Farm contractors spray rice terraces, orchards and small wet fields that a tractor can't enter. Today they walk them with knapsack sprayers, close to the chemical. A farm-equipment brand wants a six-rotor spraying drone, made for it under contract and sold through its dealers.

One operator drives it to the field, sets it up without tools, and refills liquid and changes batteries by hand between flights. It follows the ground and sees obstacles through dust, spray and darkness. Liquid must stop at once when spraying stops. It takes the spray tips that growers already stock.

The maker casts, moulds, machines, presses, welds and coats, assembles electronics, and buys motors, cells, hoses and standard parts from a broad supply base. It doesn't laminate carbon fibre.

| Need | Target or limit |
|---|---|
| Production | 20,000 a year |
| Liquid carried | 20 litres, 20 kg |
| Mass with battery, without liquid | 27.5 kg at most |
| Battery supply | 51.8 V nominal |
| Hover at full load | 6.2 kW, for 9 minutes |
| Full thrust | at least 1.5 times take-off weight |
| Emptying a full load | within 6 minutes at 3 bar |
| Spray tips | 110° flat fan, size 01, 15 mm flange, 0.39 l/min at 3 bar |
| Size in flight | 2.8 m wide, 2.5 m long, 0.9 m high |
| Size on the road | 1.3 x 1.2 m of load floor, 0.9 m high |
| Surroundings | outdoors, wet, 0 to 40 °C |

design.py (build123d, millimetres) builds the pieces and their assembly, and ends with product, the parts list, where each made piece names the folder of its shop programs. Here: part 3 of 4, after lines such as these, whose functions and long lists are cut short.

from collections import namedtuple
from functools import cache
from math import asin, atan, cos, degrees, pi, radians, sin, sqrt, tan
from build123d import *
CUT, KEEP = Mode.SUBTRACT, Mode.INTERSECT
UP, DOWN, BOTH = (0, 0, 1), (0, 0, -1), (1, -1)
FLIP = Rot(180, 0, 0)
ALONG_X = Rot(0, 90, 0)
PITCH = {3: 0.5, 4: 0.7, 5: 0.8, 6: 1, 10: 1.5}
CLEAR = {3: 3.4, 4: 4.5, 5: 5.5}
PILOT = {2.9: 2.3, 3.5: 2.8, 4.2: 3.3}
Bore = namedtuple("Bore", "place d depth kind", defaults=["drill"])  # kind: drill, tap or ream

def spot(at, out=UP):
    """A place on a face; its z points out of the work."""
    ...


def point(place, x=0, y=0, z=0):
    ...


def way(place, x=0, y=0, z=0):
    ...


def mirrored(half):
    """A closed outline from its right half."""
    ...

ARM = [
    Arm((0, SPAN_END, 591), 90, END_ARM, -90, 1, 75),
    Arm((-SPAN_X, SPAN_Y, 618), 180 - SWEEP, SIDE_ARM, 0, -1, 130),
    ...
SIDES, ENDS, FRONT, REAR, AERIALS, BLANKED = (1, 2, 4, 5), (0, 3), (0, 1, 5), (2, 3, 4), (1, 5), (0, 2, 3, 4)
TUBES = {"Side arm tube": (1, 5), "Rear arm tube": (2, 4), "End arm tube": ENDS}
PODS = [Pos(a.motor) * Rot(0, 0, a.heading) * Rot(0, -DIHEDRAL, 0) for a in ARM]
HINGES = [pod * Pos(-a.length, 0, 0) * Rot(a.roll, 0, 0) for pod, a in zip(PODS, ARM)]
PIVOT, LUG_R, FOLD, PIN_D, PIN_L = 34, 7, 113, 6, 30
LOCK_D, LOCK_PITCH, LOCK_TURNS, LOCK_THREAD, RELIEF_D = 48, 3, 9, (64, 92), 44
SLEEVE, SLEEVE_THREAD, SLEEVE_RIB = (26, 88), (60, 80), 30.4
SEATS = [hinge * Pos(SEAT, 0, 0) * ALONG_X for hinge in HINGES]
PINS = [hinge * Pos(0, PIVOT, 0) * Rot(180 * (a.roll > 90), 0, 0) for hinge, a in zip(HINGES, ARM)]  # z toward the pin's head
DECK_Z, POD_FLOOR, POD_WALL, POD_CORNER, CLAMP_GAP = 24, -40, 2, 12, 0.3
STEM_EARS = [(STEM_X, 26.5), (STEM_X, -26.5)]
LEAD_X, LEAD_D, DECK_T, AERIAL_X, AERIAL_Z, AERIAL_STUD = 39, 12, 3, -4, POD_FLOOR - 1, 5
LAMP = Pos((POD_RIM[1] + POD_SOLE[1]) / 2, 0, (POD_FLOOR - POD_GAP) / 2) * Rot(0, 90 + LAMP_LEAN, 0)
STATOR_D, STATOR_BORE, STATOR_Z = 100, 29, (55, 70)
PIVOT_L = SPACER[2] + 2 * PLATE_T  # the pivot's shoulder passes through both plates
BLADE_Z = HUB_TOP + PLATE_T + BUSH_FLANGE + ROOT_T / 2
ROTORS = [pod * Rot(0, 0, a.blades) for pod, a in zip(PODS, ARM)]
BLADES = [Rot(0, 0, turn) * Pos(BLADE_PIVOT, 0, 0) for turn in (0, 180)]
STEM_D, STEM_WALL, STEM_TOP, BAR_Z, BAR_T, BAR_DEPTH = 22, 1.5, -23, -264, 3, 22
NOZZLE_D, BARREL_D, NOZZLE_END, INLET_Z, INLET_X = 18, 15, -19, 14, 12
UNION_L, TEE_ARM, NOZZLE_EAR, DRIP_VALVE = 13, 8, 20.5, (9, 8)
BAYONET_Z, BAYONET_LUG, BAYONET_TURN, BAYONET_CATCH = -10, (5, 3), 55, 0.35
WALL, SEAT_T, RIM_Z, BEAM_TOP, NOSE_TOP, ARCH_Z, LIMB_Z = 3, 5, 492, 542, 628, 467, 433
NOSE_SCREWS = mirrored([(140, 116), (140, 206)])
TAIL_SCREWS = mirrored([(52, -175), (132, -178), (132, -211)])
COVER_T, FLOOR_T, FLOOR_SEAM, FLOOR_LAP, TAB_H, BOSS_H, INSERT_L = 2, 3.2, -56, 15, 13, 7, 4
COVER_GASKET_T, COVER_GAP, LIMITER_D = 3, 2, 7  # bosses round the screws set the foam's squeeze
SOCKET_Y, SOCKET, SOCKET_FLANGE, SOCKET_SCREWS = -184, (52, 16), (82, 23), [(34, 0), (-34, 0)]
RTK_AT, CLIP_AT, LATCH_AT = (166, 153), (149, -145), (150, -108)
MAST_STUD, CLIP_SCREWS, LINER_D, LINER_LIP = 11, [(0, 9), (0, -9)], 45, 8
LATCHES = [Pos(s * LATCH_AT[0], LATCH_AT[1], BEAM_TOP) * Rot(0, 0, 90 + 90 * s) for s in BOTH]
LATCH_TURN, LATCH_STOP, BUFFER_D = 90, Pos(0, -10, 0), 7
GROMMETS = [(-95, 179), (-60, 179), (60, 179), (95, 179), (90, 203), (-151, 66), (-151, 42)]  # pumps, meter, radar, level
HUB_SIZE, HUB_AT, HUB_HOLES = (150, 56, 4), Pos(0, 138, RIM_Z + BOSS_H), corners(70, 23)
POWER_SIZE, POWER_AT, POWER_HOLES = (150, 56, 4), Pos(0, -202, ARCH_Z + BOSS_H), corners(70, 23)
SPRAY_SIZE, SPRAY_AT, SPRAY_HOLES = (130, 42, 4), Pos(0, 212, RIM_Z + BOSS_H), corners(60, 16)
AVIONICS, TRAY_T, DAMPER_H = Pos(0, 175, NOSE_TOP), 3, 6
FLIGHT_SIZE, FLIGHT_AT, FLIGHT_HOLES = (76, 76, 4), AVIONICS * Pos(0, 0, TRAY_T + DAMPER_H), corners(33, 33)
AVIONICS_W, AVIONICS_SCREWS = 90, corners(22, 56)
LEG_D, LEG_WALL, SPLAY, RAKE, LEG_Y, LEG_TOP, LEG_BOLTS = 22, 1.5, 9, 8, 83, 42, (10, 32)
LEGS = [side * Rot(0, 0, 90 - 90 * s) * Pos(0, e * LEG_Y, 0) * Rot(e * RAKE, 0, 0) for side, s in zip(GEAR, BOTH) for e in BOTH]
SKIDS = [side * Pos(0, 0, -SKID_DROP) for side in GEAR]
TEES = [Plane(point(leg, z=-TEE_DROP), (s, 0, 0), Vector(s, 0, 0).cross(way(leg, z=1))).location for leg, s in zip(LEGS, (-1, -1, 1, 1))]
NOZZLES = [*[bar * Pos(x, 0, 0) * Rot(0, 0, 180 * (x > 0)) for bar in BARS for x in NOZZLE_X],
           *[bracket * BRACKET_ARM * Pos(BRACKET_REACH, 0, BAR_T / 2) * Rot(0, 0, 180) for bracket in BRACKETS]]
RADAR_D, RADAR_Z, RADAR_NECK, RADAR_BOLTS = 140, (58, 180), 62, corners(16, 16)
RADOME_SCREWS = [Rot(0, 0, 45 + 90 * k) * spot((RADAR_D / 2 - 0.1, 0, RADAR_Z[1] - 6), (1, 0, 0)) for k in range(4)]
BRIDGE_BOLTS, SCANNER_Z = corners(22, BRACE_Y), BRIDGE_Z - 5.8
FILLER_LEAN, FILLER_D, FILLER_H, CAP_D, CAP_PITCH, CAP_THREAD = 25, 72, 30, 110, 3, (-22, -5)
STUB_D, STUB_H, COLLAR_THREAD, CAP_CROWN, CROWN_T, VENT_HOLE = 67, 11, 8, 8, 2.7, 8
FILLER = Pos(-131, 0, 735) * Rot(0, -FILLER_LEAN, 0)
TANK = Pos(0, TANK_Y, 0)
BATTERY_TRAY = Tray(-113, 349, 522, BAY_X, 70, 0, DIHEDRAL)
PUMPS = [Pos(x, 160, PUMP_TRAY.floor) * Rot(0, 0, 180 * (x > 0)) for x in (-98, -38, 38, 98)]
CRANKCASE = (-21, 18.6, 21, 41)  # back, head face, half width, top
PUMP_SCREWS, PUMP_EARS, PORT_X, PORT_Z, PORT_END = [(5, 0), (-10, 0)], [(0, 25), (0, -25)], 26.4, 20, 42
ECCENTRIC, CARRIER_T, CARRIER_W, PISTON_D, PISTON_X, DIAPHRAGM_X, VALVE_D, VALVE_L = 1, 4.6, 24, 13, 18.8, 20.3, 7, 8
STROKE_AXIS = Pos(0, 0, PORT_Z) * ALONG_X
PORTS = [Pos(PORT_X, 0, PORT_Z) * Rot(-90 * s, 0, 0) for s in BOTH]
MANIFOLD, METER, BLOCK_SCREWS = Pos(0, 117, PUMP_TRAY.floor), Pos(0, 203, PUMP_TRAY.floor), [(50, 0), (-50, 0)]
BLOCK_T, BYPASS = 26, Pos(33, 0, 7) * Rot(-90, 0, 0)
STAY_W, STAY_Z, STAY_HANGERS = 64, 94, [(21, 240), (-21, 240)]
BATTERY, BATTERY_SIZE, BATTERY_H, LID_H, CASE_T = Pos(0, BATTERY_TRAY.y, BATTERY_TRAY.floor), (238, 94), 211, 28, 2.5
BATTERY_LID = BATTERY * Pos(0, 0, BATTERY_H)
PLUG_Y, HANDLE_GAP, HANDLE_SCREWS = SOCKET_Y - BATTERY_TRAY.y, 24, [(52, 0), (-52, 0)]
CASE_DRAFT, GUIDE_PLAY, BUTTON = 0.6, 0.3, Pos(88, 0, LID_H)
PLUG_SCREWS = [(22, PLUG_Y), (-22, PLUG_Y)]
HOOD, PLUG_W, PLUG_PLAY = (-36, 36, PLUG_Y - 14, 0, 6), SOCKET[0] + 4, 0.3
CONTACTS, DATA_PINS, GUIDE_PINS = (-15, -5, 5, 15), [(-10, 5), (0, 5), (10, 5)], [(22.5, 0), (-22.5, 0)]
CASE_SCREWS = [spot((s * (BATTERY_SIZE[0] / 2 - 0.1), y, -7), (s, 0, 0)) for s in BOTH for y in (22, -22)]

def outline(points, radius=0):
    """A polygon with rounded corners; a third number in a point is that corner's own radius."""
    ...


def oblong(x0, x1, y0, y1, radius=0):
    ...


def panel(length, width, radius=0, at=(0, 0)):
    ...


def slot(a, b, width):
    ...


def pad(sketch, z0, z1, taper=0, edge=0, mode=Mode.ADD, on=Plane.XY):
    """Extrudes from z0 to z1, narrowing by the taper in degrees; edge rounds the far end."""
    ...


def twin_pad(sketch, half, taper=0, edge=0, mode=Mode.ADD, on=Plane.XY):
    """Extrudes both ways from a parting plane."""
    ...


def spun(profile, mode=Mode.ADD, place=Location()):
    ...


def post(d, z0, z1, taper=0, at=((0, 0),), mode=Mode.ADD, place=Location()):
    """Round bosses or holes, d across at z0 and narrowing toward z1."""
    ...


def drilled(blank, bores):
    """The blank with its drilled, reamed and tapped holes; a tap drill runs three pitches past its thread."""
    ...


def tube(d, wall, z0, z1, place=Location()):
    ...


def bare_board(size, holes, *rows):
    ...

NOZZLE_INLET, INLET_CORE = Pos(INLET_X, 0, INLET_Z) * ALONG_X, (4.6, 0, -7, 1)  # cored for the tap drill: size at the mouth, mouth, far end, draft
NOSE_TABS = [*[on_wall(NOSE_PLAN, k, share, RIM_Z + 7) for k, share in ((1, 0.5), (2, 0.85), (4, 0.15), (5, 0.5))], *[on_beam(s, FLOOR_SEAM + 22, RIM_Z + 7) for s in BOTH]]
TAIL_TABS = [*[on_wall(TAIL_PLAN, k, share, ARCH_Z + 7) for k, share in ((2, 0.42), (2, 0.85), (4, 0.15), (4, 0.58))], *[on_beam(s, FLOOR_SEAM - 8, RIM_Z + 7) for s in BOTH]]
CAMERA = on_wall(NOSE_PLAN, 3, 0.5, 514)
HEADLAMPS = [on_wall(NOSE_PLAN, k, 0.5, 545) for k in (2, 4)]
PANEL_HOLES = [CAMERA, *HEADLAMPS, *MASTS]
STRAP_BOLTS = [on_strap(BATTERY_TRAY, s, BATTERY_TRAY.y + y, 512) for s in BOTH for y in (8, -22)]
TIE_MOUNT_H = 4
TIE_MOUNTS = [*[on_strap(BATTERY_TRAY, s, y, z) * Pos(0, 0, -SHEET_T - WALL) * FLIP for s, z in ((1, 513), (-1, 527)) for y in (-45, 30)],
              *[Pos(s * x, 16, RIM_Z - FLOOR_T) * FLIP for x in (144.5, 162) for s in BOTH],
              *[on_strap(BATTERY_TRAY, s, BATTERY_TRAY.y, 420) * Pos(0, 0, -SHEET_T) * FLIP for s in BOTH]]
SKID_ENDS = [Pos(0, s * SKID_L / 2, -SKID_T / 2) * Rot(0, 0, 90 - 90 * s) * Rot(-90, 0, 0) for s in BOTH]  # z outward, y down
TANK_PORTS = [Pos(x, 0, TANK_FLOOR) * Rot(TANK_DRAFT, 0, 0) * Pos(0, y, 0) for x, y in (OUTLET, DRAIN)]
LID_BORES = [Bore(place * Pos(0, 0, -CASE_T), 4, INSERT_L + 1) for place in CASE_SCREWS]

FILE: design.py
@cache
def battery_lid_moulding():
    length, width = BATTERY_SIZE
    with BuildPart() as part:
        pad(panel(length, width, 9), 0, CASE_T, 2)
        pad(panel(2 * LATCH_AT[0] - 22, 26, 4, (0, LATCH_AT[1] - BATTERY_TRAY.y)), 0, CASE_T, 2)  # ears for the latches
        pad(panel(length - 5, width - 5, 8), 0, LID_H, 6, 5)
        pad(oblong(*HOOD), 0, LID_H, 6, 3)  # hood over the plug
        pad(panel(length - 2 * CASE_T - 0.1, width - 2 * CASE_T - 0.4, 9 - CASE_T), 0, -13, 0.6)
        pad(panel(length - 13, width - 10.6, 4), -13, 0, 0.6, mode=CUT)
        pad(panel(length - 13.4, width - 11, 5.5), 0, LID_H - CASE_T, 6, 2.5, CUT)
        pad(oblong(-33.5, 33.5, PLUG_Y - 11.5, 0, 3.5), 0, LID_H - CASE_T, 6, mode=CUT)
        pad(oblong(-34, 34, PLUG_Y, 0), -13, 0, 2, mode=CUT)
        post(CLEAR[4], LID_H - CASE_T, LID_H, at=HANDLE_SCREWS, mode=CUT)
        post(CLEAR[3], LID_H - CASE_T, LID_H, at=PLUG_SCREWS, mode=CUT)
        post(12.2, 0, -CASE_T, mode=CUT, place=BUTTON)
    return part.part


def make_battery_lid():
    return drilled(battery_lid_moulding(), LID_BORES)


def make_battery_handle():
    x = HANDLE_SCREWS[0][0]
    with BuildPart() as part:
        pad(slot((-x, 0), (x, 0), 18), HANDLE_GAP, HANDLE_GAP + 7, 3, 2.5)
        pad(slot((-x, 0), (x, 0), 13), HANDLE_GAP, HANDLE_GAP + 4.5, 3, mode=CUT)
        post(10, HANDLE_GAP + 5, 0, 1, [(x, 0), (-x, 0)])
        post(PILOT[4.2] + 0.2, 0, HANDLE_GAP + 4.5, 0.5, [(x, 0), (-x, 0)], CUT)
    return part.part


def make_cell_pack():
    with BuildPart() as part:
        pad(panel(BATTERY_SIZE[0] - 10, BATTERY_SIZE[1] - 10, 6), 190, CASE_T, edge=3)
    return part.part


def make_power_button():
    """It works the pack's switch, and so starts and stops the aircraft; its ring shows the charge"""
    with BuildPart() as part:
        spun([(0, -14), (6, -14), (6, 0), (10, 0), (9, 2), (6.5, 2), (6.5, 1), (5.5, 1), (5.5, 1.8), (0, 1.8)])
    return part.part


def make_battery_plug():
    """Its contacts are sprung, and its mouths flared."""
    middle = Pos(0, PLUG_Y, 0)
    with BuildPart() as part:
        pad(panel(PLUG_W, SOCKET[1], 3, (0, PLUG_Y)), -4, LID_H - CASE_T)
        for x in CONTACTS:
            pad(panel(7.8, 3.6, at=(x, PLUG_Y)), -4, 6, mode=CUT)
            pad(panel(9.4, 5.2, at=(x, PLUG_Y)), -4, -2.5, 30, mode=CUT)
        post(2.2, -4, 3, 0, DATA_PINS, CUT, middle)
        post(4.3, -4, 11, 0, GUIDE_PINS, CUT, middle)
        post(7.4, -4, -1, 30, GUIDE_PINS, CUT, middle)
        post(3, LID_H - CASE_T, LID_H - 10, at=PLUG_SCREWS, mode=CUT)
    return part.part


def make_battery_socket():
    """The pointed guide pins meet the plug first and gather 3 mm; then come the blades, and last the data pins."""
    with BuildPart() as part:
        pad(panel(*SOCKET_FLANGE, 3), COVER_GAP, COVER_GAP + 3)
        post(LIMITER_D, 0, COVER_GAP, at=SOCKET_SCREWS)
        pad(panel(*SOCKET, 3), -8, 12.5)
        for x in CONTACTS:
            pad(panel(7, 3, at=(x, 0)), 12.5, 21)
            pad(panel(7, 3, at=(x, 0)), 21, 22.5, 25)
        post(1.5, 12.5, 18, at=DATA_PINS)
        post(4, 12.5, 24, at=GUIDE_PINS)
        post(4, 24, 28, 20, GUIDE_PINS)
        post(CLEAR[4], 0, COVER_GAP + 3, at=SOCKET_SCREWS, mode=CUT)
    return part.part


LATCH_UNDER, LATCH_PIN, LATCH_GAP = BATTERY_LID.position.Z + CASE_T + 0.6 - BEAM_TOP, 25, 1.6


def make_battery_latch():
    """A turn button. Shut and open, a flute in its post clicks over a rubber buffer, and a fin stops against it; an O-ring under its screw's head takes up the play."""
    top, reach = LATCH_UNDER + 4.4, -LATCH_STOP.position.Y
    beside = degrees(asin((BUFFER_D / 2 + 1.25) / reach))
    with BuildPart() as part:
        post(14.8, LATCH_UNDER, 0, 1)
        for turn, fin in ((0, beside), (-LATCH_TURN, -beside)):
            pad(Rot(0, 0, turn + fin) * oblong(-1.5, 1.5, -reach, 0), LATCH_UNDER, 0, 1)
            post(BUFFER_D + 0.2, 0, LATCH_UNDER, 0.9, mode=CUT, place=Rot(0, 0, turn) * LATCH_STOP)
        pad(slot((-7, 0), (21, 0), 16), LATCH_UNDER, top, 2, 0.8)
        post(2 * reach + 0.6, LATCH_UNDER, top - 1, 2)
        post(PIN_D + 0.7, 0, top, 0.5, mode=CUT)
        post(11, top, LATCH_PIN - LATCH_GAP, 2, mode=CUT)
    return part.part


def make_latch_buffer():
    return tube(BUFFER_D, 2.1, 0, 6)


# ================================================================ avionics
# The boards are varnished, and lie in gasketed rooms that breathe through membranes
def make_hub_board():
    return bare_board(HUB_SIZE, HUB_HOLES)


def make_spray_board():
    return bare_board(SPRAY_SIZE, SPRAY_HOLES)


def make_power_board():
    return bare_board(POWER_SIZE, POWER_HOLES)


def make_flight_controller():
    return bare_board(FLIGHT_SIZE, FLIGHT_HOLES)


AVIONICS_TRAY_BORES = [Bore(spot((x, y, TRAY_T)), 3, TRAY_T + 1, "tap") for x, y in FLIGHT_HOLES]


def avionics_tray_blank():
    with BuildPart() as part:
        pad(outline(mirrored([(29, -62.3), (45, -45), (45, 45), (29, 62.3)]), 4), 0, TRAY_T)
        post(CLEAR[3], 0, TRAY_T, at=AVIONICS_SCREWS, mode=CUT)
    return part.part


def make_avionics_tray():
    return drilled(avionics_tray_blank(), AVIONICS_TRAY_BORES)


def cable_gate():
    return outline([(-31, 0, 0), (31, 0, 0), (29, 20, 3), (-29, 20, 3)])


def make_avionics_case():
    """Finned lid of the flight controller; the leads leave through a gate on each side"""
    with BuildPart() as part:
        pad(panel(AVIONICS_W, AVIONICS_W, 8), 0, 26, 3, 3)
        for x, y in AVIONICS_SCREWS:
            pad(slot((x, y / 2), (x, y), 9), 0, 3, 5)
        for k in range(-4, 5):
            pad(panel(2.6, 76, 1, (8 * k, 0)), 25, 31, 4)
        pad(panel(AVIONICS_W - 4, AVIONICS_W - 4, 6), 0, 24, 3, 1.5, CUT)
        twin_pad(cable_gate(), 50, mode=CUT, on=Plane.YZ)
        post(CLEAR[3] + 0.4, 0, 3, 4, AVIONICS_SCREWS, CUT)
    return part.part


def make_damper():
    with BuildPart() as part:
        spun([(0, -3), (1.5, -3), (1.5, 0), (3, 0), (3, DAMPER_H), (1.5, DAMPER_H), (1.5, 1), (0, 1)])
    return part.part


def make_rtk_antenna():
    with BuildPart() as part:
        spun([(0, -MAST_STUD), (6, -MAST_STUD), (6, 0), (14, 0), (14, 14), (13, 16), (12.5, 76, 5), (0, 76)])
    return part.part


def make_eye(bezel):
    """A sealed camera or lamp for a 12 mm panel hole"""
    with BuildPart() as part:
        spun([(0, -14), (6, -14), (6, 0), (bezel / 2, 0), (bezel / 2 - 1, 4), (bezel / 2 - 3, 4), (bezel / 2 - 3.5, 3), (0, 3.8)])
    return part.part


# ================================================================ parts list
def made(folder, material, finish, **more):
    return {"folder": folder, "material": material, "finish": finish, **more}


def unit(name, grams, finish="black plastic", **more):
    return {"bought": name, "grams": grams, "finish": finish, **more}


def thread(male, d, start, end, pitch=None):
    return {"male": male, "d": d, "pitch": pitch or PITCH[d], "from": list(start), "to": list(end)}


def threads(male, d, z0, z1, at=((0, 0),), pitch=None):
    return [thread(male, d, (x, y, z0), (x, y, z1), pitch) for x, y in at]


def shoulder_screw(length):
    return {"bought": f"shoulder screw ISO 7379 6 x {length}, M5", "material": "stainless steel 304", "finish": "stainless steel", "threads": threads(True, 5, -length, -length - 9.5)}


DIE_CAST, TUBING, SHEET = ("aluminium A380", "#2b2c30 paint"), ("aluminium 6061-T6", "#1d1e21 paint"), ("aluminium 5052-H32", "#26272a paint")
PLATE, NYLON, COVER, RUBBER = ("aluminium 7075-T6", "#26272a paint"), ("PA6-GF30", "#28292d plastic"), ("ASA", "#3a3d44 plastic"), ("rubber EPDM", "black rubber")
BOARD, CASE, FOAM = ("FR4", "green"), ("PC-ABS V0", "#5c5548 plastic"), ("foam", "black rubber")
MOTOR = "frameless brushless outrunner motor 100 x 15, 36N42P, 75 rpm/V, 52 V 2400 W, sensorless"
PUMP_MOTOR = "brushless outrunner motor with built-in driver and eccentric shaft, 52 V 40 W"
RADAR = "24 GHz rotating radar head with direct-drive motor, encoder and rotary link, 12 V 12 W"
FASTENERS = {
    "ISO4762 M4x12": ["Pod screw, thread lock", "Stem clamp screw, thread lock"],
    "ISO4762 M4x25": ["Bridge bolt"],
    "ISO4762 M4x55": ["Cross bolt, thread lock"],
    "ISO4762 M5x16": ["Root screw, thread lock"],
    "ISO4762 M5x30": ["Hub screw, thread lock"],
    "ISO4762 M5x35": ["Leg bolt, thread lock"],
    "ISO7380 M3x6": ["Controller screw, thread lock", "Radome screw, nylon patch", "Flight controller screw, nylon patch", "Case screw, nylon patch", "Diaphragm stud", "Board screw, thread lock"],
    "ISO7380 M3x8": ["Guard screw, thread lock", "Radar motor screw, thread lock", "Floor screw, thread lock", "Plug screw, nylon patch"],
    "ISO7380 M3x10": ["Cover screw, nylon patch"],
    "ISO7380 M3x12": ["Pump head screw, nylon patch", "Avionics screw, thread lock"],
    "ISO7380 M4x8": ["Motor screw, thread lock", "Radar screw, thread lock", "Strap screw, thread lock"],
    "ISO7380 M4x10": ["Block screw, nylon patch", "Cradle screw, thread lock", "Hanger screw, thread lock", "Stay screw, nylon patch"],
    "ISO7380 M4x12": ["Socket screw, thread lock"],
    "ISO7380 M4x16": ["Skid bolt", "Bracket bolt"],
    "ISO7380 M5x6": ["Blanking screw, thread sealant"],
    "TAPPING 2.9x9.5": ["Pump motor screw", "Nozzle screw"],
    "TAPPING 3.5x9.5": ["Stem screw, thread lock"],
    "TAPPING 3.5x13": ["Pump screw"],
    "TAPPING 4.2x9.5": ["Leg screw, thread lock"],
    "TAPPING 4.2x16": ["Dock screw", "Handle screw"],
    "ISO10511 M4": ["Skid nut", "Bracket nut", "Bridge nut"],
    "ISO7040 M5": ["Hinge nut"],
    "ISO4032 M5": ["Pivot nut, thread lock"],
    "ISO4035 M12x1": ["Panel nut, thread lock"],
    "ISO7089 M5": ["Pivot washer", "Leg washer"],
    "ISO2338 3x6": ["Knuckle dowel", "Root dowel"],
    "ISO2338 3x12": ["Latch pin"],
}
PIECES = {
    "Centre frame": made("centre_frame", "aluminium A380", "#34363c paint"),
    "Hinge root": made("hinge_root", *DIE_CAST),
    "Nut plate": made("nut_plate", "stainless steel 304", "stainless steel"),
    "Hinge knuckle": made("hinge_knuckle", *DIE_CAST, threads=[thread(True, LOCK_D, (LOCK_THREAD[0], 0, 0), (LOCK_THREAD[1], 0, 0), LOCK_PITCH)]),
    "Lock sleeve": made("lock_sleeve", *NYLON, threads=threads(False, LOCK_D, *SLEEVE_THREAD, pitch=LOCK_PITCH)),
    "Side arm tube": made("side_arm_tube", *TUBING),
    "Rear arm tube": made("rear_arm_tube", *TUBING),
    "End arm tube": made("end_arm_tube", *TUBING),
    "Motor mount": made("motor_mount", *DIE_CAST),
    "Pod housing": made("pod_housing", *DIE_CAST),
    "Pod gasket": made("pod_gasket", *FOAM),
    "Tube bung": made("tube_bung", *RUBBER),
    "Lamp bezel": made("lamp_bezel", "ASA", "#28292d plastic"),
    "Front lamp lens": made("lamp_lens", "PC", "#e0351e plastic"),
    "Rear lamp lens": made("lamp_lens", "PC", "#c9c6bd plastic"),
    "Speed controller": made("speed_controller", *BOARD),
    "Motor guard": made("motor_guard", *NYLON),
    "Motor base": made("motor_base", *DIE_CAST),
    "Rotor bell": made("rotor_bell", *DIE_CAST),

    "Motor shaft": made("motor_shaft", "stainless steel 303", "stainless steel"),
    "Clamp plate": made("clamp_plate", *PLATE),
    "Clamp spacer": made("clamp_spacer", *TUBING),
    "Propeller blade CCW": made("blade_ccw", *NYLON),
    "Propeller blade CW": made("blade_cw", *NYLON),
    "Stem clamp": made("stem_clamp", *NYLON),
    "Nozzle stem": made("nozzle_stem", *TUBING),
    "Nozzle bar": made("nozzle_bar", *NYLON),
    "Nozzle body": made("nozzle_body", "acetal (POM)", "black plastic"),
    "Nozzle cap": made("nozzle_cap", "acetal (POM)", "#a8522c plastic"),
    "Leg": made("leg", *TUBING),
    "Nut bar": made("nut_bar", "stainless steel 304", "stainless steel"),
    **{f"{name} crush sleeve": made(f"{name.lower()}_crush_sleeve", "aluminium 6061-T6", "aluminium") for name in ("Pod", "Leg", "Brace")},
    "Leg cap": made("leg_cap", *NYLON),
    "Brace tee": made("brace_tee", *NYLON),
    "Brace": made("brace", *TUBING),
    "Skid socket": made("skid_socket", *NYLON),
    "Skid": made("skid", *PLATE),
    "Skid pad": made("skid_pad", *RUBBER),
    "Skid heel": made("skid_heel", *RUBBER),
    "Nozzle bracket": made("nozzle_bracket", "aluminium 5052-H32", "aluminium"),
    "Radar bridge": made("radar_bridge", *SHEET),
    "Radar base": made("radar_base", *DIE_CAST),
    "Radome": made("radome", *COVER),
    "Dock funnel": made("dock_funnel", "acetal (POM)", "black plastic"),
    "Tank": made("tank", "HDPE", "#b8903c plastic"),
    "Filler collar": made("filler_collar", "HDPE", "#28292d plastic", threads=threads(True, FILLER_D, COLLAR_THREAD, FILLER_H, pitch=CAP_PITCH)),
    "Tank cap": made("tank_cap", "PP", "#28292d plastic", threads=threads(False, FILLER_D, *CAP_THREAD, pitch=CAP_PITCH)),
    "Cap gasket": made("cap_gasket", *RUBBER),
    "Nose floor": made("nose_floor", *DIE_CAST),
    "Tail floor": made("tail_floor", *DIE_CAST),
    "Hub board": made("hub_board", *BOARD),
    "Spray board": made("spray_board", *BOARD),
    "Power board": made("power_board", *BOARD),
    "Pump tray": made("pump_tray", *SHEET),
    "Pump stay": made("pump_stay", *SHEET),
    "Pump case": made("pump_case", *NYLON),
    "Pump carrier": made("pump_carrier", "acetal (POM)", "white plastic"),
    "Diaphragm": made("diaphragm", "rubber FKM", "black rubber"),
    "Pump head": made("pump_head", "PP", "#28292d plastic"),
    "Battery tray": made("battery_tray", *SHEET),
    "Battery case": made("battery_case", *CASE),
    "Battery lid": made("battery_lid", "PC-ABS V0", "#34363c plastic"),
    "Battery handle": made("battery_handle", *NYLON),
    "Battery latch": made("battery_latch", *NYLON),
    "Arm cradle": made("arm_cradle", *NYLON),
    "Cradle liner": made("cradle_liner", *RUBBER),
    "Avionics tray": made("avionics_tray", *SHEET),
    "Flight controller": made("flight_controller", *BOARD),
    "Avionics case": made("avionics_case", *DIE_CAST),
    "Nose cover": made("nose_cover", *COVER),
    "Tail cover": made("tail_cover", *COVER),
    "Nose gasket": made("nose_gasket", *FOAM),
    "Tail gasket": made("tail_gasket", *FOAM),
    "Motor stator": unit(MOTOR, 370, "copper"),
    "Magnet rotor": unit(MOTOR, 140, "#3c3d42 paint"),
    "Bearing outer ring": {"bought": "BEARING 6901"},
    "Bearing inner ring": {"bought": "BEARING 6901"},
    "Circlip": unit("circlip DIN 471 12 x 1", 0.5, "stainless steel", material="stainless spring steel 301", flexible=True),
    "Pivot spring": unit("pair of disc springs DIN 2093 C 12.5 x 6.2 x 0.35", 0.5, "stainless steel", material="stainless spring steel 301", flexible=True),
    "Latch O-ring": {"bought": "ORING 6x2", "material": "rubber EPDM"},
    "Port O-ring": {"bought": "ORING 10x1.5", "material": "rubber FKM"},
    "Radome O-ring": {"bought": "ORING 130x3", "material": "silicone"},
    "Latch buffer": unit("rubber sleeve 3 x 7 x 6", 0.2, "black rubber", material="rubber EPDM"),
    "Hinge spring": unit("disc spring DIN 2093 A 12.5 x 6.2 x 0.7", 0.5, "stainless steel", material="stainless spring steel 301", flexible=True),
    "Hinge shim": unit("support and shim washers DIN 988 6 x 12, 2.2 in all", 1.5, "stainless steel", material="stainless spring steel 301"),
    "Hinge pin": shoulder_screw(PIN_L),
    "Pivot screw": shoulder_screw(PIVOT_L),
    "Latch screw, thread lock": shoulder_screw(LATCH_PIN),
    **{f"{name} insert": {"bought": f"INSERT M3x{INSERT_L}"} for name in ("Lid", "Pump")},
    "Hinge bush": unit("flanged solid bronze bush 6 x 8 x 6, flange 14 x 1, dry", 2, "brass", material="phosphor bronze"),
    "Blade bush": unit("flanged solid bronze bush 6 x 8 x 5, flange 14 x 1, dry", 1.9, "brass", material="phosphor bronze"),
    "Front lamp": unit("potted LED module 12.8 mm with leads, red, 12 V 0.5 W", 1.5, "white plastic"),
    "Rear lamp": unit("potted LED module 12.8 mm with leads, green, 12 V 0.5 W", 1.5, "white plastic"),
    "Vent": unit("self-adhesive ePTFE vent membrane 10 mm, IP67", 0.05),
    "Thermal pad": unit("self-adhesive thermal gap pad 46 x 22 x 3.5, 6 W/mK", 8, "grey rubber", material="silicone"),
    "Rod antenna": unit("2.4 and 5.8 GHz rod antenna with M5 stud and U.FL jack", 12, threads=threads(True, 5, 0, AERIAL_STUD)),
    "Motor grommet": unit("grommet for a 12 mm hole, its leads bedded in silicone", 1, "black rubber", material="rubber EPDM"),
    "Hose tee": unit("bulkhead tee M10 with union nuts for 6 x 4 hose", 8, material="acetal (POM)", threads=threads(True, 10, 0, -12)),
    "Hose union": unit("screw-in hose connector M6 with sealing coat and union nut for 6 x 4 hose", 2, material="acetal (POM)", threads=threads(True, 6, 0, -6)),
    "Anti-drip valve": unit("spring-loaded cartridge check valve 9 mm, FKM, opens at 0.7 bar", 0.6, material="PP"),
    "Bleed valve": unit("air bleed valve M10", 14, material="acetal (POM)", threads=threads(False, 10, -BAR_T, -13)),
    "Strainer gasket": unit("nozzle gasket with 100 mesh strainer", 1, "black rubber", material="rubber FKM"),
    "Spray tip": unit("flat fan spray tip 110-01", 2, "#d9772b plastic", material="acetal (POM)"),
    "Radar motor": unit(RADAR, 110),
    "Radar antenna": unit(RADAR, 170, "green plastic"),
    "Radar gland": unit("cable gland M10", 3, threads=threads(True, 10, 0, -6)),
    "Tank dock": unit("dry-break coupling socket with lip seal and 9 mm barb", 14, material="PP"),
    "Outlet valve": unit("self-closing weld-in tank valve with filter", 8, material="HDPE"),
    "Cap vent": unit("snap-in duckbill valve for an 8 mm hole, lets air in", 1, "black rubber", material="rubber FKM"),
    "Drain cock": unit("weld-in drain cock", 14, "#4a4020 plastic", material="HDPE"),
    "Grommet": unit("grommet for a 10 mm hole", 1, "black rubber", material="rubber EPDM"),
    "Arm grommet": unit("split grommet for a 25 mm hole", 4, "black rubber", material="rubber EPDM"),
    "Tie mount": unit("self-adhesive cable tie mount 12 x 12", 0.3, material="PA6"),
    "Pump motor": unit(PUMP_MOTOR, 95),
    "Pump motor rotor": unit(PUMP_MOTOR, 55, "#3c3d42 paint"),
    "Eccentric bearing": {"bought": "BEARING 625"},
    "Check valve": unit("spring-loaded cartridge check valve 7 mm, FKM, opens at 0.14 bar", 0.4, material="PP"),
    "Relief valve": unit("in-line relief valve, 4 bar, FKM, with 6 mm plug-in ends and their O-rings", 4, material="PP"),
    "Manifold": unit("manifold, four 10 mm and four 6 mm plug-in ports", 80, material="PP", threads=threads(False, 4, 0, 9, BLOCK_SCREWS)),
    "Flow meter": unit("four-channel electromagnetic flow meter, CAN, 12 V 2 W", 260, "#4a2420 plastic",
                       threads=threads(False, 4, 0, 9, BLOCK_SCREWS) + [thread(False, 4, (x, BLOCK_T / 2, STAY_Z), (x, BLOCK_T / 2 - 9, STAY_Z)) for x, _ in STAY_HANGERS]),
    "Level sensor": unit("capacitive level sensor 12 V, self-adhesive", 20),
    "Battery socket": unit("blind-mate battery connector 60 V 300 A with guide and data pins, aircraft side", 70),
    "Battery plug": unit("blind-mate battery receptacle 60 V 300 A with data contacts, pack side", 70, threads=threads(False, 3, LID_H - CASE_T, LID_H - 10, PLUG_SCREWS)),
    "Cell pack": unit("lithium polymer battery 14S 51.8 V 22.5 Ah with BMS, protection, thermistor, 300 A fuse, precharge and 300 A electronic power switch", 7125, "aluminium"),
    "Power button": unit("sealed push button switch M12 with LED ring and leads, IP67", 8, threads=threads(True, 12, 0, -14, pitch=1)),
    "Damper": unit("vibration damper M3, male and female", 1, "black rubber", threads=threads(True, 3, 0, -3) + threads(False, 3, DAMPER_H, 1)),
    "RTK antenna": unit("helical GNSS antenna with M12 stud and lead", 30, "#3a3d44 plastic", threads=threads(True, 12, 0, -MAST_STUD, pitch=1)),
    "Camera": unit("sealed FPV camera M12, 12 V 1 W", 12, threads=threads(True, 12, 0, -14, pitch=1)),
    "Headlamp": unit("sealed LED lamp M12, 12 V 3 W", 14, "#c9c6bd plastic", threads=threads(True, 12, 0, -14, pitch=1)),
    **{name: {"bought": size, "material": "stainless steel 304", "finish": "stainless steel"} for size, names in FASTENERS.items() for name in names},
}


# ================================================================ mechanism
def nth(piece, i=0, each=1):
    """The copies of a piece that belong to unit i, which has so many each."""
    return [f"{piece}-{i * each + k + 1}" for k in range(each)]


def one(piece, i=0):
    return nth(piece, i)[0]


def kit(i, counts):
    return [name for piece, each in counts.items() for name in nth(piece, i, each)]


def tube_of(i):
    return next(one(piece, arms.index(i)) for piece, arms in TUBES.items() if i in arms)


def lens_of(i):
    return one("Front lamp lens", FRONT.index(i)) if i in FRONT else one("Rear lamp lens", REAR.index(i))


def lamp_of(i):
    return lens_of(i).replace(" lens", "")


def aerial_or_blank(i):
    return one("Rod antenna", AERIALS.index(i)) if i in AERIALS else one("Blanking screw, thread sealant", BLANKED.index(i))


def blades_of(i):
    return nth("Propeller blade CCW" if ARM[i].spin > 0 else "Propeller blade CW", i // 2, 2)


def bushes_of(i):
    """Upper and lower, for each of a rotor's two blades."""
    return [nth("Blade bush", i, 4)[k::2] for k in range(2)]


def bodies():
    out = {"frame": ["Centre frame-1"]}
    for i in range(6):
        n = i + 1
        out[f"arm {n}"] = [tube_of(i), lens_of(i), lamp_of(i), aerial_or_blank(i), *kit(i, {
            "Hinge knuckle": 1, "Hinge bush": 2, "Knuckle dowel": 1, "Motor mount": 1, "Cross bolt, thread lock": 1, "Pod housing": 1, "Pod screw, thread lock": 4, "Speed controller": 1,
            "Thermal pad": 1, "Controller screw, thread lock": 4, "Motor guard": 1, "Guard screw, thread lock": 2, "Motor base": 1, "Motor screw, thread lock": 4,
            "Motor stator": 1, "Bearing outer ring": 2, "Motor grommet": 1, "Pod crush sleeve": 1, "Pod gasket": 1, "Tube bung": 1, "Lamp bezel": 1, "Vent": 1})]
        if i in SIDES:
            out[f"arm {n}"] += kit(SIDES.index(i), {"Stem clamp": 1, "Stem clamp screw, thread lock": 2, "Nozzle stem": 1, "Stem screw, thread lock": 2, "Nozzle bar": 1, "Hose tee": 1,
                                                    "Bleed valve": 1, "Nozzle body": 2, "Strainer gasket": 2, "Spray tip": 2, "Nozzle cap": 2, "Anti-drip valve": 2, "Hose union": 2, "Nozzle screw": 2})
        out[f"sleeve {n}"] = nth("Lock sleeve", i)
        out[f"rotor {n}"] = kit(i, {"Rotor bell": 1, "Magnet rotor": 1, "Motor shaft": 1, "Circlip": 1, "Bearing inner ring": 2, "Clamp plate": 2, "Clamp spacer": 1,
                                    "Pivot washer": 2, "Hub screw, thread lock": 2, "Pivot spring": 2, "Pivot screw": 2, "Pivot nut, thread lock": 2})
        out |= {f"blade {n}{ab}": [blade, *bushes] for ab, blade, bushes in zip("ab", blades_of(i), bushes_of(i))}
    out |= {f"pump {k + 1}": [one("Pump motor rotor", k), one("Eccentric bearing", k)] for k in range(4)}
    # A diaphragm stays with the frame, where case and head clamp its rim; its middle, vulcanised to the stud, moves with the carrier
    out |= {f"carrier {k + 1}": kit(k, {"Pump carrier": 1, "Diaphragm stud": 1}) for k in range(4)}
    out |= {f"latch {k + 1}": nth("Battery latch", k) for k in range(2)}
    out["radar"] = ["Radar antenna-1"]
    out["tank"] = ["Tank-1", "Filler collar-1", "Outlet valve-1", "Drain cock-1"]
    out["cap"] = ["Tank cap-1", "Cap gasket-1", "Cap vent-1"]
    out["battery"] = kit(0, {"Battery case": 1, "Cell pack": 1, "Battery lid": 1, "Lid insert": 4, "Case screw, nylon patch": 4, "Battery plug": 1, "Plug screw, nylon patch": 2, "Battery handle": 1, "Handle screw": 2})
    out["battery"] += ["Power button-1", one("Panel nut, thread lock", len(PANEL_HOLES))]
    return out


def joins():
    out = []
    for i in range(6):
        out += [[one(a, i), one(b, i), how] for a, b, how in (
            ("Knuckle dowel", "Hinge knuckle", "press"), ("Motor stator", "Motor base", "glue"), ("Magnet rotor", "Rotor bell", "glue"),
            ("Motor shaft", "Rotor bell", "press"), ("Circlip", "Motor shaft", "snap"), ("Thermal pad", "Pod housing", "glue"), ("Motor grommet", "Motor mount", "snap"),
            ("Pod gasket", "Pod housing", "glue"), ("Lamp bezel", "Pod housing", "glue"), ("Vent", "Pod housing", "glue"))]
        out += [[one("Tube bung", i), tube_of(i), "press"], [lamp_of(i), lens_of(i), "glue"], *[[dowel, "Centre frame-1", "press"] for dowel in nth("Root dowel", i, 2)]]
        out += [[a, b, "glue"] for a, b in ((tube_of(i), one("Hinge knuckle", i)), (one("Pod crush sleeve", i), tube_of(i)), (lens_of(i), one("Pod housing", i)), (one("Nut plate", i), "Centre frame-1"))]
        out += [[bush, eye, "press"] for eye, pair in [(one("Hinge knuckle", i), nth("Hinge bush", i, 2)), *zip(blades_of(i), bushes_of(i))] for bush in pair]
        out += [[outer, one("Motor base", i), "press"] for outer in nth("Bearing outer ring", i, 2)]
        out += [[inner, one("Motor shaft", i), "press"] for inner in nth("Bearing inner ring", i, 2)]  # a push fit, kept by bell and circlip
    out += [[one("Brace", brace), one("Brace tee", k), "glue"] for k, brace in enumerate((0, 1, 1, 0))]
    out += [[one(end, k), one("Skid", k), "glue"] for k in range(2) for end in ("Skid pad", "Skid heel")]
    out += [["Nose floor-1", "Centre frame-1", "glue"], ["Tail floor-1", "Centre frame-1", "glue"], ["Nose floor-1", "Tail floor-1", "glue"]]
    out += [[vent, on, "glue"] for vent, on in zip(nth("Vent", 0, 11)[6:], 2 * ["Nose floor-1"] + 2 * ["Tail floor-1"] + ["Radar base-1"])]
    out += [[f"{end} gasket-1", "Centre frame-1", "glue"] for end in ("Nose", "Tail")]
    out += [[one(a, k), one("Nozzle body", k), how] for k in range(len(NOZZLES)) for a, how in (("Anti-drip valve", "press"), ("Nozzle cap", "snap"))]
    out += [[one(a, k), b, "press"] for k in range(2) for a, b in (("Latch pin", "Centre frame-1"), ("Latch buffer", one("Latch pin", k)))]
    inserts = {"Battery lid-1": nth("Lid insert", 0, 4)} | {one("Pump case", k): nth("Pump insert", k, 4) for k in range(4)}
    out += [[insert, host, "press"] for host, names in inserts.items() for insert in names]  # knurled, and melted in
    out += [[mount, on, "glue"] for mount, on in zip(nth("Tie mount", 0, 10), 4 * ["Centre frame-1"] + 4 * ["Nose floor-1"] + 2 * ["Battery tray-1"])]
    out += [[grommet, "Centre frame-1", "snap"] for grommet in nth("Arm grommet", 0, 6)] + [[grommet, "Nose floor-1", "snap"] for grommet in nth("Grommet", 0, len(GROMMETS))]
    out += [[fitting, "Tank-1", "weld"] for fitting in ("Filler collar-1", "Outlet valve-1", "Drain cock-1")]
    for k in range(4):
        out += [[one("Eccentric bearing", k), one("Pump motor rotor", k), "press"]]
        out += [[seated, one("Pump head", k), "press"] for seated in kit(k, {"Diaphragm": 1, "Check valve": 2})]  # in use, the case and the ports keep them
        out += [[one("Nut bar", k), "Centre frame-1", "glue"], [one("Brace crush sleeve", k), one("Brace", k // 2), "glue"]]
        out += [[sleeve, one("Leg", k), "glue"] for sleeve in nth("Leg crush sleeve", k, 2)]
    out += [[one("Cradle liner", k), one("Arm cradle", k), "glue"] for k in range(2)]
    out += [["Cap gasket-1", "Tank cap-1", "press"]]  # sprung in behind the crests of the cap's thread
    return out + [["Cap vent-1", "Tank cap-1", "snap"], ["Level sensor-1", "Battery tray-1", "glue"], ["Cell pack-1", "Battery case-1", "glue"]]


UNLOCKED, BLADE_SWING, BLADE_STOW = 360 * LOCK_TURNS, 92, 80
STOW_YAW = [0, 0, -30, 0, 30, 0]  # the rear blades are laid outward, clear of the nose and its hoses


def stowed(i):
    """Both blades of a rotor laid back along their arm."""
    return {f"rotor {i + 1}": 90 + STOW_YAW[i] - ARM[i].blades, f"blade {i + 1}a": BLADE_STOW, f"blade {i + 1}b": -BLADE_STOW}


def before_folding(i):
    """The rear side arms fold first, and the front ones over them."""
    first = {1: 2, 5: 4}.get(i)
    state = {f"lock {i + 1}": UNLOCKED} | stowed(i)
    if i in SIDES:
        state |= stowed(0 if i in REAR else 3)
    if first:
        state |= before_folding(first) | {f"fold {first + 1}": FOLD}
    return state


def joint(name, kind, on, moves, place, **more):
    return {"name": name, "type": kind, "on": on, "moves": moves, "at": place.position, "axis": way(place, z=1), **more}


def joints():
    out = []
    for i in range(6):
        n, arm = i + 1, f"arm {i + 1}"
        # The sleeve holds an arm open. Unlocked, disc springs brake it and keep it where it is put; the front side arms also push past the rubber lips of their cradles
        # Wound past its range, the sleeve leaves its thread and stays captive on the tube
        out += [joint(f"fold {n}", "hinge", "frame", arm, HINGES[i] * Pos(0, PIVOT, 0), range=[0, FOLD], after=before_folding(i), holds_by=[one("Lock sleeve", i), one("Hinge root", i)]),
                joint(f"lock {n}", "screw", arm, f"sleeve {n}", HINGES[i] * ALONG_X * Pos(0, 0, SLEEVE_THREAD[1]), pitch=LOCK_PITCH, range=[0, UNLOCKED]),
                joint(f"rotor {n}", "hinge", arm, f"rotor {n}", PODS[i] * Pos(0, 0, STATOR_Z[0]))]
        out += [joint(f"blade {n}{ab}", "hinge", f"rotor {n}", f"blade {n}{ab}", ROTORS[i] * place * Pos(0, 0, BLADE_Z), range=[-BLADE_SWING, BLADE_SWING], holds_by=[spring, bush])
                for ab, place, spring, (bush, _) in zip("ab", BLADES, nth("Pivot spring", i, 2), bushes_of(i))]
    out += [joint(f"pump {k + 1}", "hinge", "frame", f"pump {k + 1}", pump * Pos(0, 0, CRANKCASE[3])) for k, pump in enumerate(PUMPS)]
    out += [joint(f"stroke {k + 1}", "slide", "frame", f"carrier {k + 1}", pump * STROKE_AXIS, range=[-ECCENTRIC, ECCENTRIC]) for k, pump in enumerate(PUMPS)]
    out += [joint(f"latch {k + 1}", "hinge", "frame", f"latch {k + 1}", latch, range=[0, LATCH_TURN], holds_by=[one("Latch O-ring", k), one("Battery latch", k)]) for k, latch in enumerate(LATCHES)]
    return out + [joint("radar", "hinge", "frame", "radar", Pos(0, 0, RADAR_Z[1])),
                  joint("tank lift", "slide", "frame", "tank", TANK * Pos(0, 0, BEAM_TOP), range=[0, 450], comes_out=True),
                  joint("cap", "screw", "tank", "cap", TANK * FILLER, pitch=CAP_PITCH, range=[0, 2880], comes_out=True),
                  joint("battery lift", "slide", "frame", "battery", BATTERY_LID, range=[0, 240], comes_out=True, after={"latch 1": LATCH_TURN, "latch 2": LATCH_TURN},
                        holds_by="hand")]  # lifted by hand; seated, the two latches keep it


def loops():
    return [{"type": "slot", "between": [f"carrier {k + 1}", f"pump {k + 1}"], "at": point(pump, 0, ECCENTRIC, PORT_Z), "axis": UP, "along": (0, 1, 0)} for k, pump in enumerate(PUMPS)]


def stops():
    out = [{"joint": f"fold {i + 1}", "at": at, "between": [one("Hinge knuckle", i), one("Hinge root", i)]} for i in range(6) for at in (0, FOLD)]
    out += [{"joint": f"latch {k + 1}", "at": at, "between": [one("Battery latch", k), one("Latch buffer", k)]} for k in range(2) for at in (0, LATCH_TURN)]
    return out + [{"joint": f"blade {i + 1}{ab}", "at": s * BLADE_SWING, "between": [blade, one("Clamp spacer", i)]} for i in range(6) for ab, blade in zip("ab", blades_of(i)) for s in BOTH]


def drives():
    out = [{"joint": f"rotor {i + 1}", "by": [one("Motor stator", i), one("Magnet rotor", i)], "rated": 3.5, "peak": 6, "speed": 19200} for i in range(6)]
    out += [{"joint": f"pump {k + 1}", "by": [one("Pump motor", k), one("Pump motor rotor", k)], "rated": 0.1, "peak": 0.2, "speed": 18000} for k in range(4)]
    return out + [{"joint": "radar", "by": ["Radar motor-1", "Radar antenna-1"], "rated": 0.02, "peak": 0.04, "speed": 5400}]


def flows():
    """Through a pump's head, and through a nozzle."""
    inlet, outlet = (point(PUMPS[0] * port, z=PORT_END - 1) for port in PORTS[::-1])
    return [{"of": "water", "bar": 3, "in": list(inlet), "out": list(outlet), "bore": 3},
            {"of": "water", "bar": 3, "in": list(point(NOZZLES[0] * NOZZLE_INLET, z=UNION_L - 1)), "out": list(point(NOZZLES[0], z=NOZZLE_END - 10.5)), "bore": 0.7}]


def loads():
    """Full thrust of a side and an end rotor."""
    return [{"on": one("Motor mount", i), "newtons": 146, "way": list(way(PODS[i], z=1)), "at": list(point(PODS[i], z=DECK_Z))} for i in (1, 3)]


def show():
    turns = {f"rotor {i + 1}": 1080 * a.spin for i, a in enumerate(ARM)}
    parked = {name: value + turns.get(name, 0) for i in range(6) for name, value in stowed(i).items()}
    return [{"move": turns | {f"pump {k + 1}": 1440 for k in range(4)} | {"radar": 360}, "seconds": 3, "steady": True},
            {"move": parked | {f"lock {i + 1}": UNLOCKED for i in range(6)}, "seconds": 1},
            {"move": {"fold 3": FOLD, "fold 5": FOLD, "fold 1": 90, "fold 4": 90}, "seconds": 1},
            {"move": {"fold 2": FOLD, "fold 6": FOLD}, "seconds": 1}]


# ================================================================ order of assembly
def put(names, place=None, travel=40, side=UP, **more):
    """A step; the copies come from that side of the place."""
    step = {"put": [names] if isinstance(names, str) else names, **more}
    return step if place is None else step | {"from": way(place, *side), "travel": travel}


def each_in(names, places, travel=20):
    return [put(name, place, travel) for name, place in zip(names, places)]


def from_both_sides(names, place):
    return each_in(names, (place, place * FLIP), 10)


def group(name, *steps):
    return {"group": name, "steps": list(steps)}


HERE, OUT, IN, AHEAD, ASTERN = Location(), (1, 0, 0), (-1, 0, 0), (0, 1, 0), (0, -1, 0)


def nozzle_steps(k):
    at = NOZZLES[k]
    return [group(f"nozzle {k + 1}", put(one("Nozzle body", k)), put(one("Anti-drip valve", k), at, 30, DOWN), put(one("Hose union", k), at, 15, OUT)), put(f"@nozzle {k + 1}", at, 25),
            *[put(one(piece, k), at, 25, DOWN) for piece in ("Nozzle screw", "Strainer gasket", "Spray tip")],
            put(one("Nozzle cap", k), at, 25, DOWN, turn={"at": at.position, "axis": way(at, z=1), "angle": BAYONET_TURN})]


def arm_steps(i):
    pod, hinge, n = PODS[i], HINGES[i], i + 1
    bearings = zip(nth("Bearing outer ring", i, 2), nth("Bearing inner ring", i, 2), (DOWN, UP))
    return [
        group(f"bell {n}", put(one("Rotor bell", i)), put(one("Magnet rotor", i), pod, 30, DOWN), put(one("Motor shaft", i), pod, 70)),
        group(f"motor {n}", put(one("Motor base", i)), *[put([outer, inner], pod, 15, side) for outer, inner, side in bearings], put(one("Motor stator", i), pod, 25),
              put(f"@bell {n}", pod, 60), put(one("Circlip", i), pod, 10, DOWN)),
        group(f"mount {n}", put(one("Motor mount", i)), put(one("Motor grommet", i), pod, 10), put(one("Motor guard", i), pod, 20), put(nth("Guard screw, thread lock", i, 2), pod, 35),
              put(f"@motor {n}", pod, 35), put(nth("Motor screw, thread lock", i, 4), pod, 35, DOWN)),
        group(f"arm {n}", put(tube_of(i)), put(one("Hinge knuckle", i), hinge, 45, IN), put(one("Knuckle dowel", i), hinge, 15), put(one("Lock sleeve", i), hinge, ARM[i].length, OUT),
              *from_both_sides(nth("Hinge bush", i, 2), hinge), put(one("Pod crush sleeve", i), pod, 40), put(one("Tube bung", i), pod, 10, OUT),
              put(f"@mount {n}", pod, 35), put(one("Cross bolt, thread lock", i), pod, 60, DOWN)),
        put(f"@arm {n}", hinge, 65, OUT), *[put(name, hinge, 25, AHEAD) for name in kit(i, {"Hinge shim": 1, "Hinge spring": 3})],
        put(one("Hinge pin", i), PINS[i], 45), put(one("Hinge nut", i), PINS[i], 15, DOWN)]


def pod_steps(i):
    pod, n = PODS[i], i + 1
    steps = [group(f"housing {n}", put(one("Pod housing", i)), put(lens_of(i), pod * LAMP, 10), put(one("Lamp bezel", i), pod * LAMP, 10), put(lamp_of(i), pod * LAMP, 12, DOWN),
                   put([aerial_or_blank(i), one("Vent", i)], pod, 25, DOWN), put(one("Thermal pad", i), pod, 45),
                   put(one("Speed controller", i), pod, 45), put(nth("Controller screw, thread lock", i, 4), pod, 45), put(one("Pod gasket", i), pod, 10)),
             put(f"@housing {n}", pod, 30, DOWN), put(nth("Pod screw, thread lock", i, 4), pod, 15, DOWN)]
    if i in SIDES:
        k = SIDES.index(i)
        steps += [group(f"bar {n}", put(one("Nozzle bar", k)), *nozzle_steps(2 * k), *nozzle_steps(2 * k + 1), put(one("Hose tee", k), pod, 20), put(one("Bleed valve", k), pod, 25, DOWN),
                        put(one("Nozzle stem", k), pod, 35), put(one("Stem clamp", k), pod, 35), put(nth("Stem screw, thread lock", k, 2), pod, 15, IN)),
                  put(f"@bar {n}", pod, 45, DOWN), *[put(screw, path=[way(pod, z=-15), way(pod, y=3 * y)]) for screw, (_, y) in zip(nth("Stem clamp screw, thread lock", k, 2), STEM_EARS)]]
    return steps


def propeller_steps(i):
    pod = PODS[i]
    blades = [group(f"blade {i + 1}{ab}", put(blade), *from_both_sides(bushes, pod)) for ab, blade, bushes in zip("ab", blades_of(i), bushes_of(i))]
    stack = (f"@blade {i + 1}a", f"@blade {i + 1}b", nth("Pivot spring", i, 2), one("Clamp spacer", i), one("Clamp plate", 2 * i + 1), nth("Pivot screw", i, 2))
    return [*blades, group(f"propeller {i + 1}", put(one("Clamp plate", 2 * i)), *[put(names, pod, 30) for names in stack],
                           *[put(nth(piece, i, 2), pod, 15, DOWN) for piece in ("Pivot washer", "Pivot nut, thread lock")]),
            put(f"@propeller {i + 1}", pod, 30), put(nth("Hub screw, thread lock", i, 2), pod, 35)]


def gear_steps():
    steps = []
    for k, leg in enumerate(LEGS):
        brace = [put(one("Brace", k), TEES[k], 30, OUT), put(nth("Brace crush sleeve", k, 2), HERE, 15)] if k < 2 else []
        steps += [group(f"leg {k + 1}", put(one("Leg", k)), put(nth("Leg crush sleeve", k, 2), leg, 22, OUT), put(one("Brace tee", k), leg, 220, DOWN),
                        put(one("Skid socket", k), leg, 45, DOWN), put(nth("Leg screw, thread lock", k, 2), leg, 15, OUT), *brace),
                  put(one("Nut bar", k), leg, 50, DOWN), put(f"@leg {k + 1}", HERE, 40, OUT if k < 2 else IN), put(one("Leg cap", k), leg, 30, OUT),
                  put(nth("Leg washer", k, 2), leg, 10, OUT), put(nth("Leg bolt, thread lock", k, 2), leg, 40, OUT)]
    for k, skid in enumerate(SKIDS):
        steps += [group(f"skid {k + 1}", put(one("Skid", k)), put(one("Skid pad", k), skid * SKID_ENDS[0], 50), put(one("Skid heel", k), skid * SKID_ENDS[1], 30),
                        put(one("Nozzle bracket", k), skid, 10), put(nth("Bracket bolt", k, 2), skid, 20, DOWN), put(nth("Bracket nut", k, 2), skid, 10), *nozzle_steps(8 + k)),
                  put(f"@skid {k + 1}", skid, 20, DOWN), put(nth("Skid bolt", k, 4), skid, 20, DOWN), put(nth("Skid nut", k, 4), skid, 9)]
    return steps + [
        group("radar", put("Radar base-1"), put(["Radar gland-1", one("Vent", 10)], HERE, 15), put("Radome O-ring-1", HERE, 10, DOWN),
              put(["Radar motor-1", "Radar antenna-1"], HERE, 45, DOWN), put(nth("Radar motor screw, thread lock", 0, 2), HERE, 15, DOWN)),
        group("bridge", put("Radar bridge-1"), put("Dock funnel-1", HERE, 10), put("Tank dock-1", HERE, 10, DOWN), put(nth("Dock screw", 0, 2), HERE, 20, DOWN),
              put("@radar", HERE, 20, DOWN), put(nth("Radar screw, thread lock", 0, 4), HERE, 12)),
        put("@bridge", HERE, 170), *[put(bolt, path=[(0, 0, 30), (0, 3 * y, 0)]) for bolt, (_, y) in zip(nth("Bridge bolt", 0, 4), BRIDGE_BOLTS)],
        put(nth("Bridge nut", 0, 4), HERE, 12, DOWN)]


def pump_steps(k):
    pump, n = PUMPS[k], k + 1
    head = (f"@carrier {n}", one("Pump head", k), nth("Pump head screw, nylon patch", k, 4))
    return [group(f"pump motor {n}", put([one("Pump motor", k), one("Pump motor rotor", k)]), put(one("Eccentric bearing", k), pump, 10, DOWN)),
            group(f"carrier {n}", put(one("Diaphragm stud", k)), put(one("Diaphragm", k), pump, 10, OUT), put(one("Pump carrier", k), pump, 10, IN)),  # stud and diaphragm come as one
            group(f"pump {n}", put(one("Pump case", k)), put(nth("Pump insert", k, 4), pump, 8, OUT), *[put(names, pump, 35, OUT) for names in head],
                  *each_in(nth("Check valve", k, 2), [pump * port for port in PORTS]), put(f"@pump motor {n}", pump, 30), put(nth("Pump motor screw", k, 2), pump, 12))]


def body_steps():
    screws, mounts = nth("Board screw, thread lock", 0, 12), nth("Tie mount", 0, 10)
    rings, stay = nth("Port O-ring", 0, 8), nth("Stay screw, nylon patch", 0, 4)
    return [
        put("Battery tray-1", HERE, 270), put("Level sensor-1", path=[(0, 0, -10), (0, -250, 0)]), *each_in(nth("Strap screw, thread lock", 0, 4), STRAP_BOLTS, 12),
        put("Camera-1", CAMERA, 20), *each_in(nth("Headlamp", 0, 2), HEADLAMPS), put(nth("RTK antenna", 0, 2), HERE, 12),
        *[put(nut, eye, 13, DOWN) for nut, eye in zip(nth("Panel nut, thread lock", 0, 5), PANEL_HOLES)],
        *[put(mount, path=[way(place, z=4), (0, 0, -50)]) for mount, place in zip(mounts[:4], TIE_MOUNTS)],
        put(["Nose gasket-1", "Tail gasket-1"], HERE, 10), put("Battery socket-1", HERE, 15), put(nth("Socket screw, thread lock", 0, 2), HERE, 12),
        group("tail floor", put("Tail floor-1"), put(nth("Vent", 4, 2), HERE, 5, DOWN), put("Power board-1", HERE, 20), put(screws[8:], HERE, 10)),
        group("nose floor", put("Nose floor-1"), put(nth("Vent", 3, 2), HERE, 5, DOWN), put(nth("Grommet", 0, len(GROMMETS)), HERE, 10),
              put(["Hub board-1", "Spray board-1"], HERE, 20), put(screws[:8], HERE, 10)),
        put("@tail floor", path=[(0, 0, -170), (0, -320, 0)]), put("@nose floor", HERE, 40, DOWN), *each_in(nth("Floor screw, thread lock", 0, 12), NOSE_TABS + TAIL_TABS, 12),
        *each_in(mounts[4:], TIE_MOUNTS[4:], 10), *[step for k in range(4) for step in pump_steps(k)],
        group("meter", put("Flow meter-1"), put(rings[::2], HERE, 8, ASTERN), put("Pump stay-1", HERE, 10, AHEAD), put(stay[:2], HERE, 15, AHEAD)),
        group("pumps", put("Manifold-1"), put(rings[1::2], HERE, 8, AHEAD), *[put(f"@pump {k + 1}", HERE, 15, AHEAD) for k in range(4)],
              put(nth("Relief valve", 0, 4), HERE, 90, AHEAD), put("@meter", HERE, 15, AHEAD)),
        group("pump tray", put("Pump tray-1"), put("@pumps", HERE, 180), put(nth("Pump screw", 0, 8) + nth("Block screw, nylon patch", 0, 4), HERE, 15, DOWN)),
        put("@pump tray", HERE, 20, DOWN), put(nth("Hanger screw, thread lock", 0, 4) + stay[2:], HERE, 20, DOWN),
        put(nth("Arm cradle", 0, 2), HERE, 10), put(nth("Cradle screw, thread lock", 0, 4), HERE, 12), put(nth("Cradle liner", 0, 2), HERE, 25, ASTERN),
        put(nth("Latch pin", 0, 2), HERE, 10), put(nth("Latch buffer", 0, 2), HERE, 10),
        put(nth("Battery latch", 0, 2), HERE, 10), put(nth("Latch O-ring", 0, 2), HERE, 10), put(nth("Latch screw, thread lock", 0, 2), HERE, 40)]


def closing_steps():
    return [
        group("avionics", put("Avionics tray-1"), put(nth("Damper", 0, 4), HERE, 10), put("Flight controller-1", HERE, 10), put(nth("Flight controller screw, nylon patch", 0, 4), HERE, 10)),
        put("@avionics", HERE, 20),
        *[step for i in range(6) for step in pod_steps(i)],
        put("Radome-1", HERE, 125, DOWN), *each_in(nth("Radome screw, nylon patch", 0, 4), RADOME_SCREWS, 10),
        put("Avionics case-1", HERE, 30), put(nth("Avionics screw, thread lock", 0, 4), HERE, 15),
        put(["Nose cover-1", "Tail cover-1"], HERE, 45), put(nth("Cover screw, nylon patch", 0, len(NOSE_SCREWS + TAIL_SCREWS)), HERE, 12),
        group("cap", put("Tank cap-1"), put("Cap gasket-1", FILLER, 25, DOWN), put("Cap vent-1", FILLER, 10)),
        group("tank", put("Tank-1"), put("Filler collar-1", FILLER, 15), put("Outlet valve-1", TANK_PORTS[0], 10, DOWN), put("Drain cock-1", TANK_PORTS[1], 10, DOWN), put("@cap", FILLER, 30)),
        put("@tank", HERE, 450),
        group("battery lid", put("Battery lid-1"), *each_in(nth("Lid insert", 0, 4), CASE_SCREWS, 8), put("Battery handle-1", HERE, 10), put(nth("Handle screw", 0, 2), HERE, 20, DOWN),
              put("Battery plug-1", HERE, 40, DOWN), put(nth("Plug screw, nylon patch", 0, 2), HERE, 12),
              put("Power button-1", HERE, 20), put(one("Panel nut, thread lock", len(PANEL_HOLES)), HERE, 40, DOWN)),
        group("battery", put("Battery case-1"), put("Cell pack-1", HERE, 220), put("@battery lid", HERE, 20), *each_in(nth("Case screw, nylon patch", 0, 4), CASE_SCREWS, 10)),
        put("@battery", HERE, 240)]


def order():
    steps = [put("Centre frame-1")]
    for i, seat in enumerate(SEATS):
        steps += [put([one("Arm grommet", i), *nth("Root dowel", i, 2)], seat, 10), put(one("Hinge root", i), seat, 10),
                  put(one("Nut plate", i), seat, 8, DOWN), put(nth("Root screw, thread lock", i, 4), seat, 20)]
    body = body_steps()
    steps += gear_steps() + body[:-3] + [step for i in range(6) for step in arm_steps(i)] + closing_steps() + body[-3:]
    return steps + [step for i in range(6) for step in propeller_steps(i)]


# ================================================================ wiring
# Rails
#   51.8 V, 120 A in hover, 260 A for seconds: cell pack > battery plug > socket > power board (rear arms) and hub board (front arms), 2 x AWG8 each
#   51.8 V, 20 A an arm, 43 A for seconds, fused 60 A each: XT60 > "Arm" harness > XT60 > speed controller > MR60 > "Motor" leads; sensorless, no brakes
#   51.8 V, 3.5 A, fused 8 A: hub board > "Spray link" > spray board > 2 A fuse each > "Pump" cables, with PWM and tacho, to the drivers in the pump motors
#   12 V, 2 x 1 A from the hub board: one for the flight controller alone (3.3 V on board); the other, fused, for camera and headlamps, and through a diode its standby
#   12 V, 2 x 1 A from the spray board: radar; flow meter and level sensor. 12 V from each speed controller: its arm lamp
#   Commands: a CAN bus for the motors alone, and a PWM line to each as its standby; a second bus (AUX) for spray board, radar, flow meter and pack
#   On, off and stop: the button on the battery's lid works the pack's electronic switch. It closes, after precharging, only while the socket ties PRESENT to ground.
#   The speed controllers stop when their commands cease
CAN = [("CANH", "yellow", 0.05), ("CANL", "green", 0.05)]
AUX = [("AUXH", "orange", 0.05), ("AUXL", "brown", 0.05)]
COAX, HOSE, HOSE_D = {"kind": "1.13 coax", "d": 1.13}, "PU hose 6x4", 6
FLOORS_ON, FOLD_SLACK = "Floor screw, thread lock-12", 25


def socket(board, ref, **more):
    return {"board": board, "ref": f"J{ref}", **more}


def end(copy, by, at, out, **more):
    return {"on": copy, "by": by, "at": at, "out": out, **more}


def harness(name, after, ends, runs, holds=None, **lines):
    return {"name": name, "after": after, "ends": ends, "holds": holds or {}, "runs": runs, **lines}


def link(name, after, a, b, between, holds=None, cover=None, **lines):
    """A harness of one run; between: its lengths, guide points and holds."""
    run = ["a", *between, "b"]
    return harness(name, after, {"a": a, "b": b}, [{"via": run, "cover": cover} if cover else run], holds, **lines)


def feed(net, amps):
    return [(net, "red", amps), ("GND", "black", amps)]


def wires(cores, size, a="a", b="b"):
    """Pin to like pin; cores: net, colour, amps."""
    return [[net, f"{a}.{pin}", f"{b}.{pin}", f"{size} {colour} silicone", amps] for pin, (net, colour, amps) in enumerate(cores, 1)]


def paired(cores, d, a="a", b="b"):
    """A screened cable of twisted pairs, pin to like pin."""
    return {"kind": f"{(len(cores) + 1) // 2}x2x0.08 screened twisted pair cable", "d": d, "from": a, "to": b,
            "cores": [[net, str(pin), str(pin), *rest] for pin, (net, *rest) in enumerate(cores, 1)]}


def throttles(arms):
    return [(f"THROTTLE{i + 1}", "violet", 0.01) for i in arms]


def mount_tie(k, d):
    return {"tie": one("Tie mount", k), "at": point(TIE_MOUNTS[k], z=TIE_MOUNT_H + d / 2 + 0.2), "along": AHEAD}


def leg_tie(k, drop, d):
    """On the inboard side of a leg."""
    return {"tie": one("Leg", k), "at": point(LEGS[k], -(LEG_D + d) / 2 - 0.2, 0, -drop), "along": way(LEGS[k], z=1)}
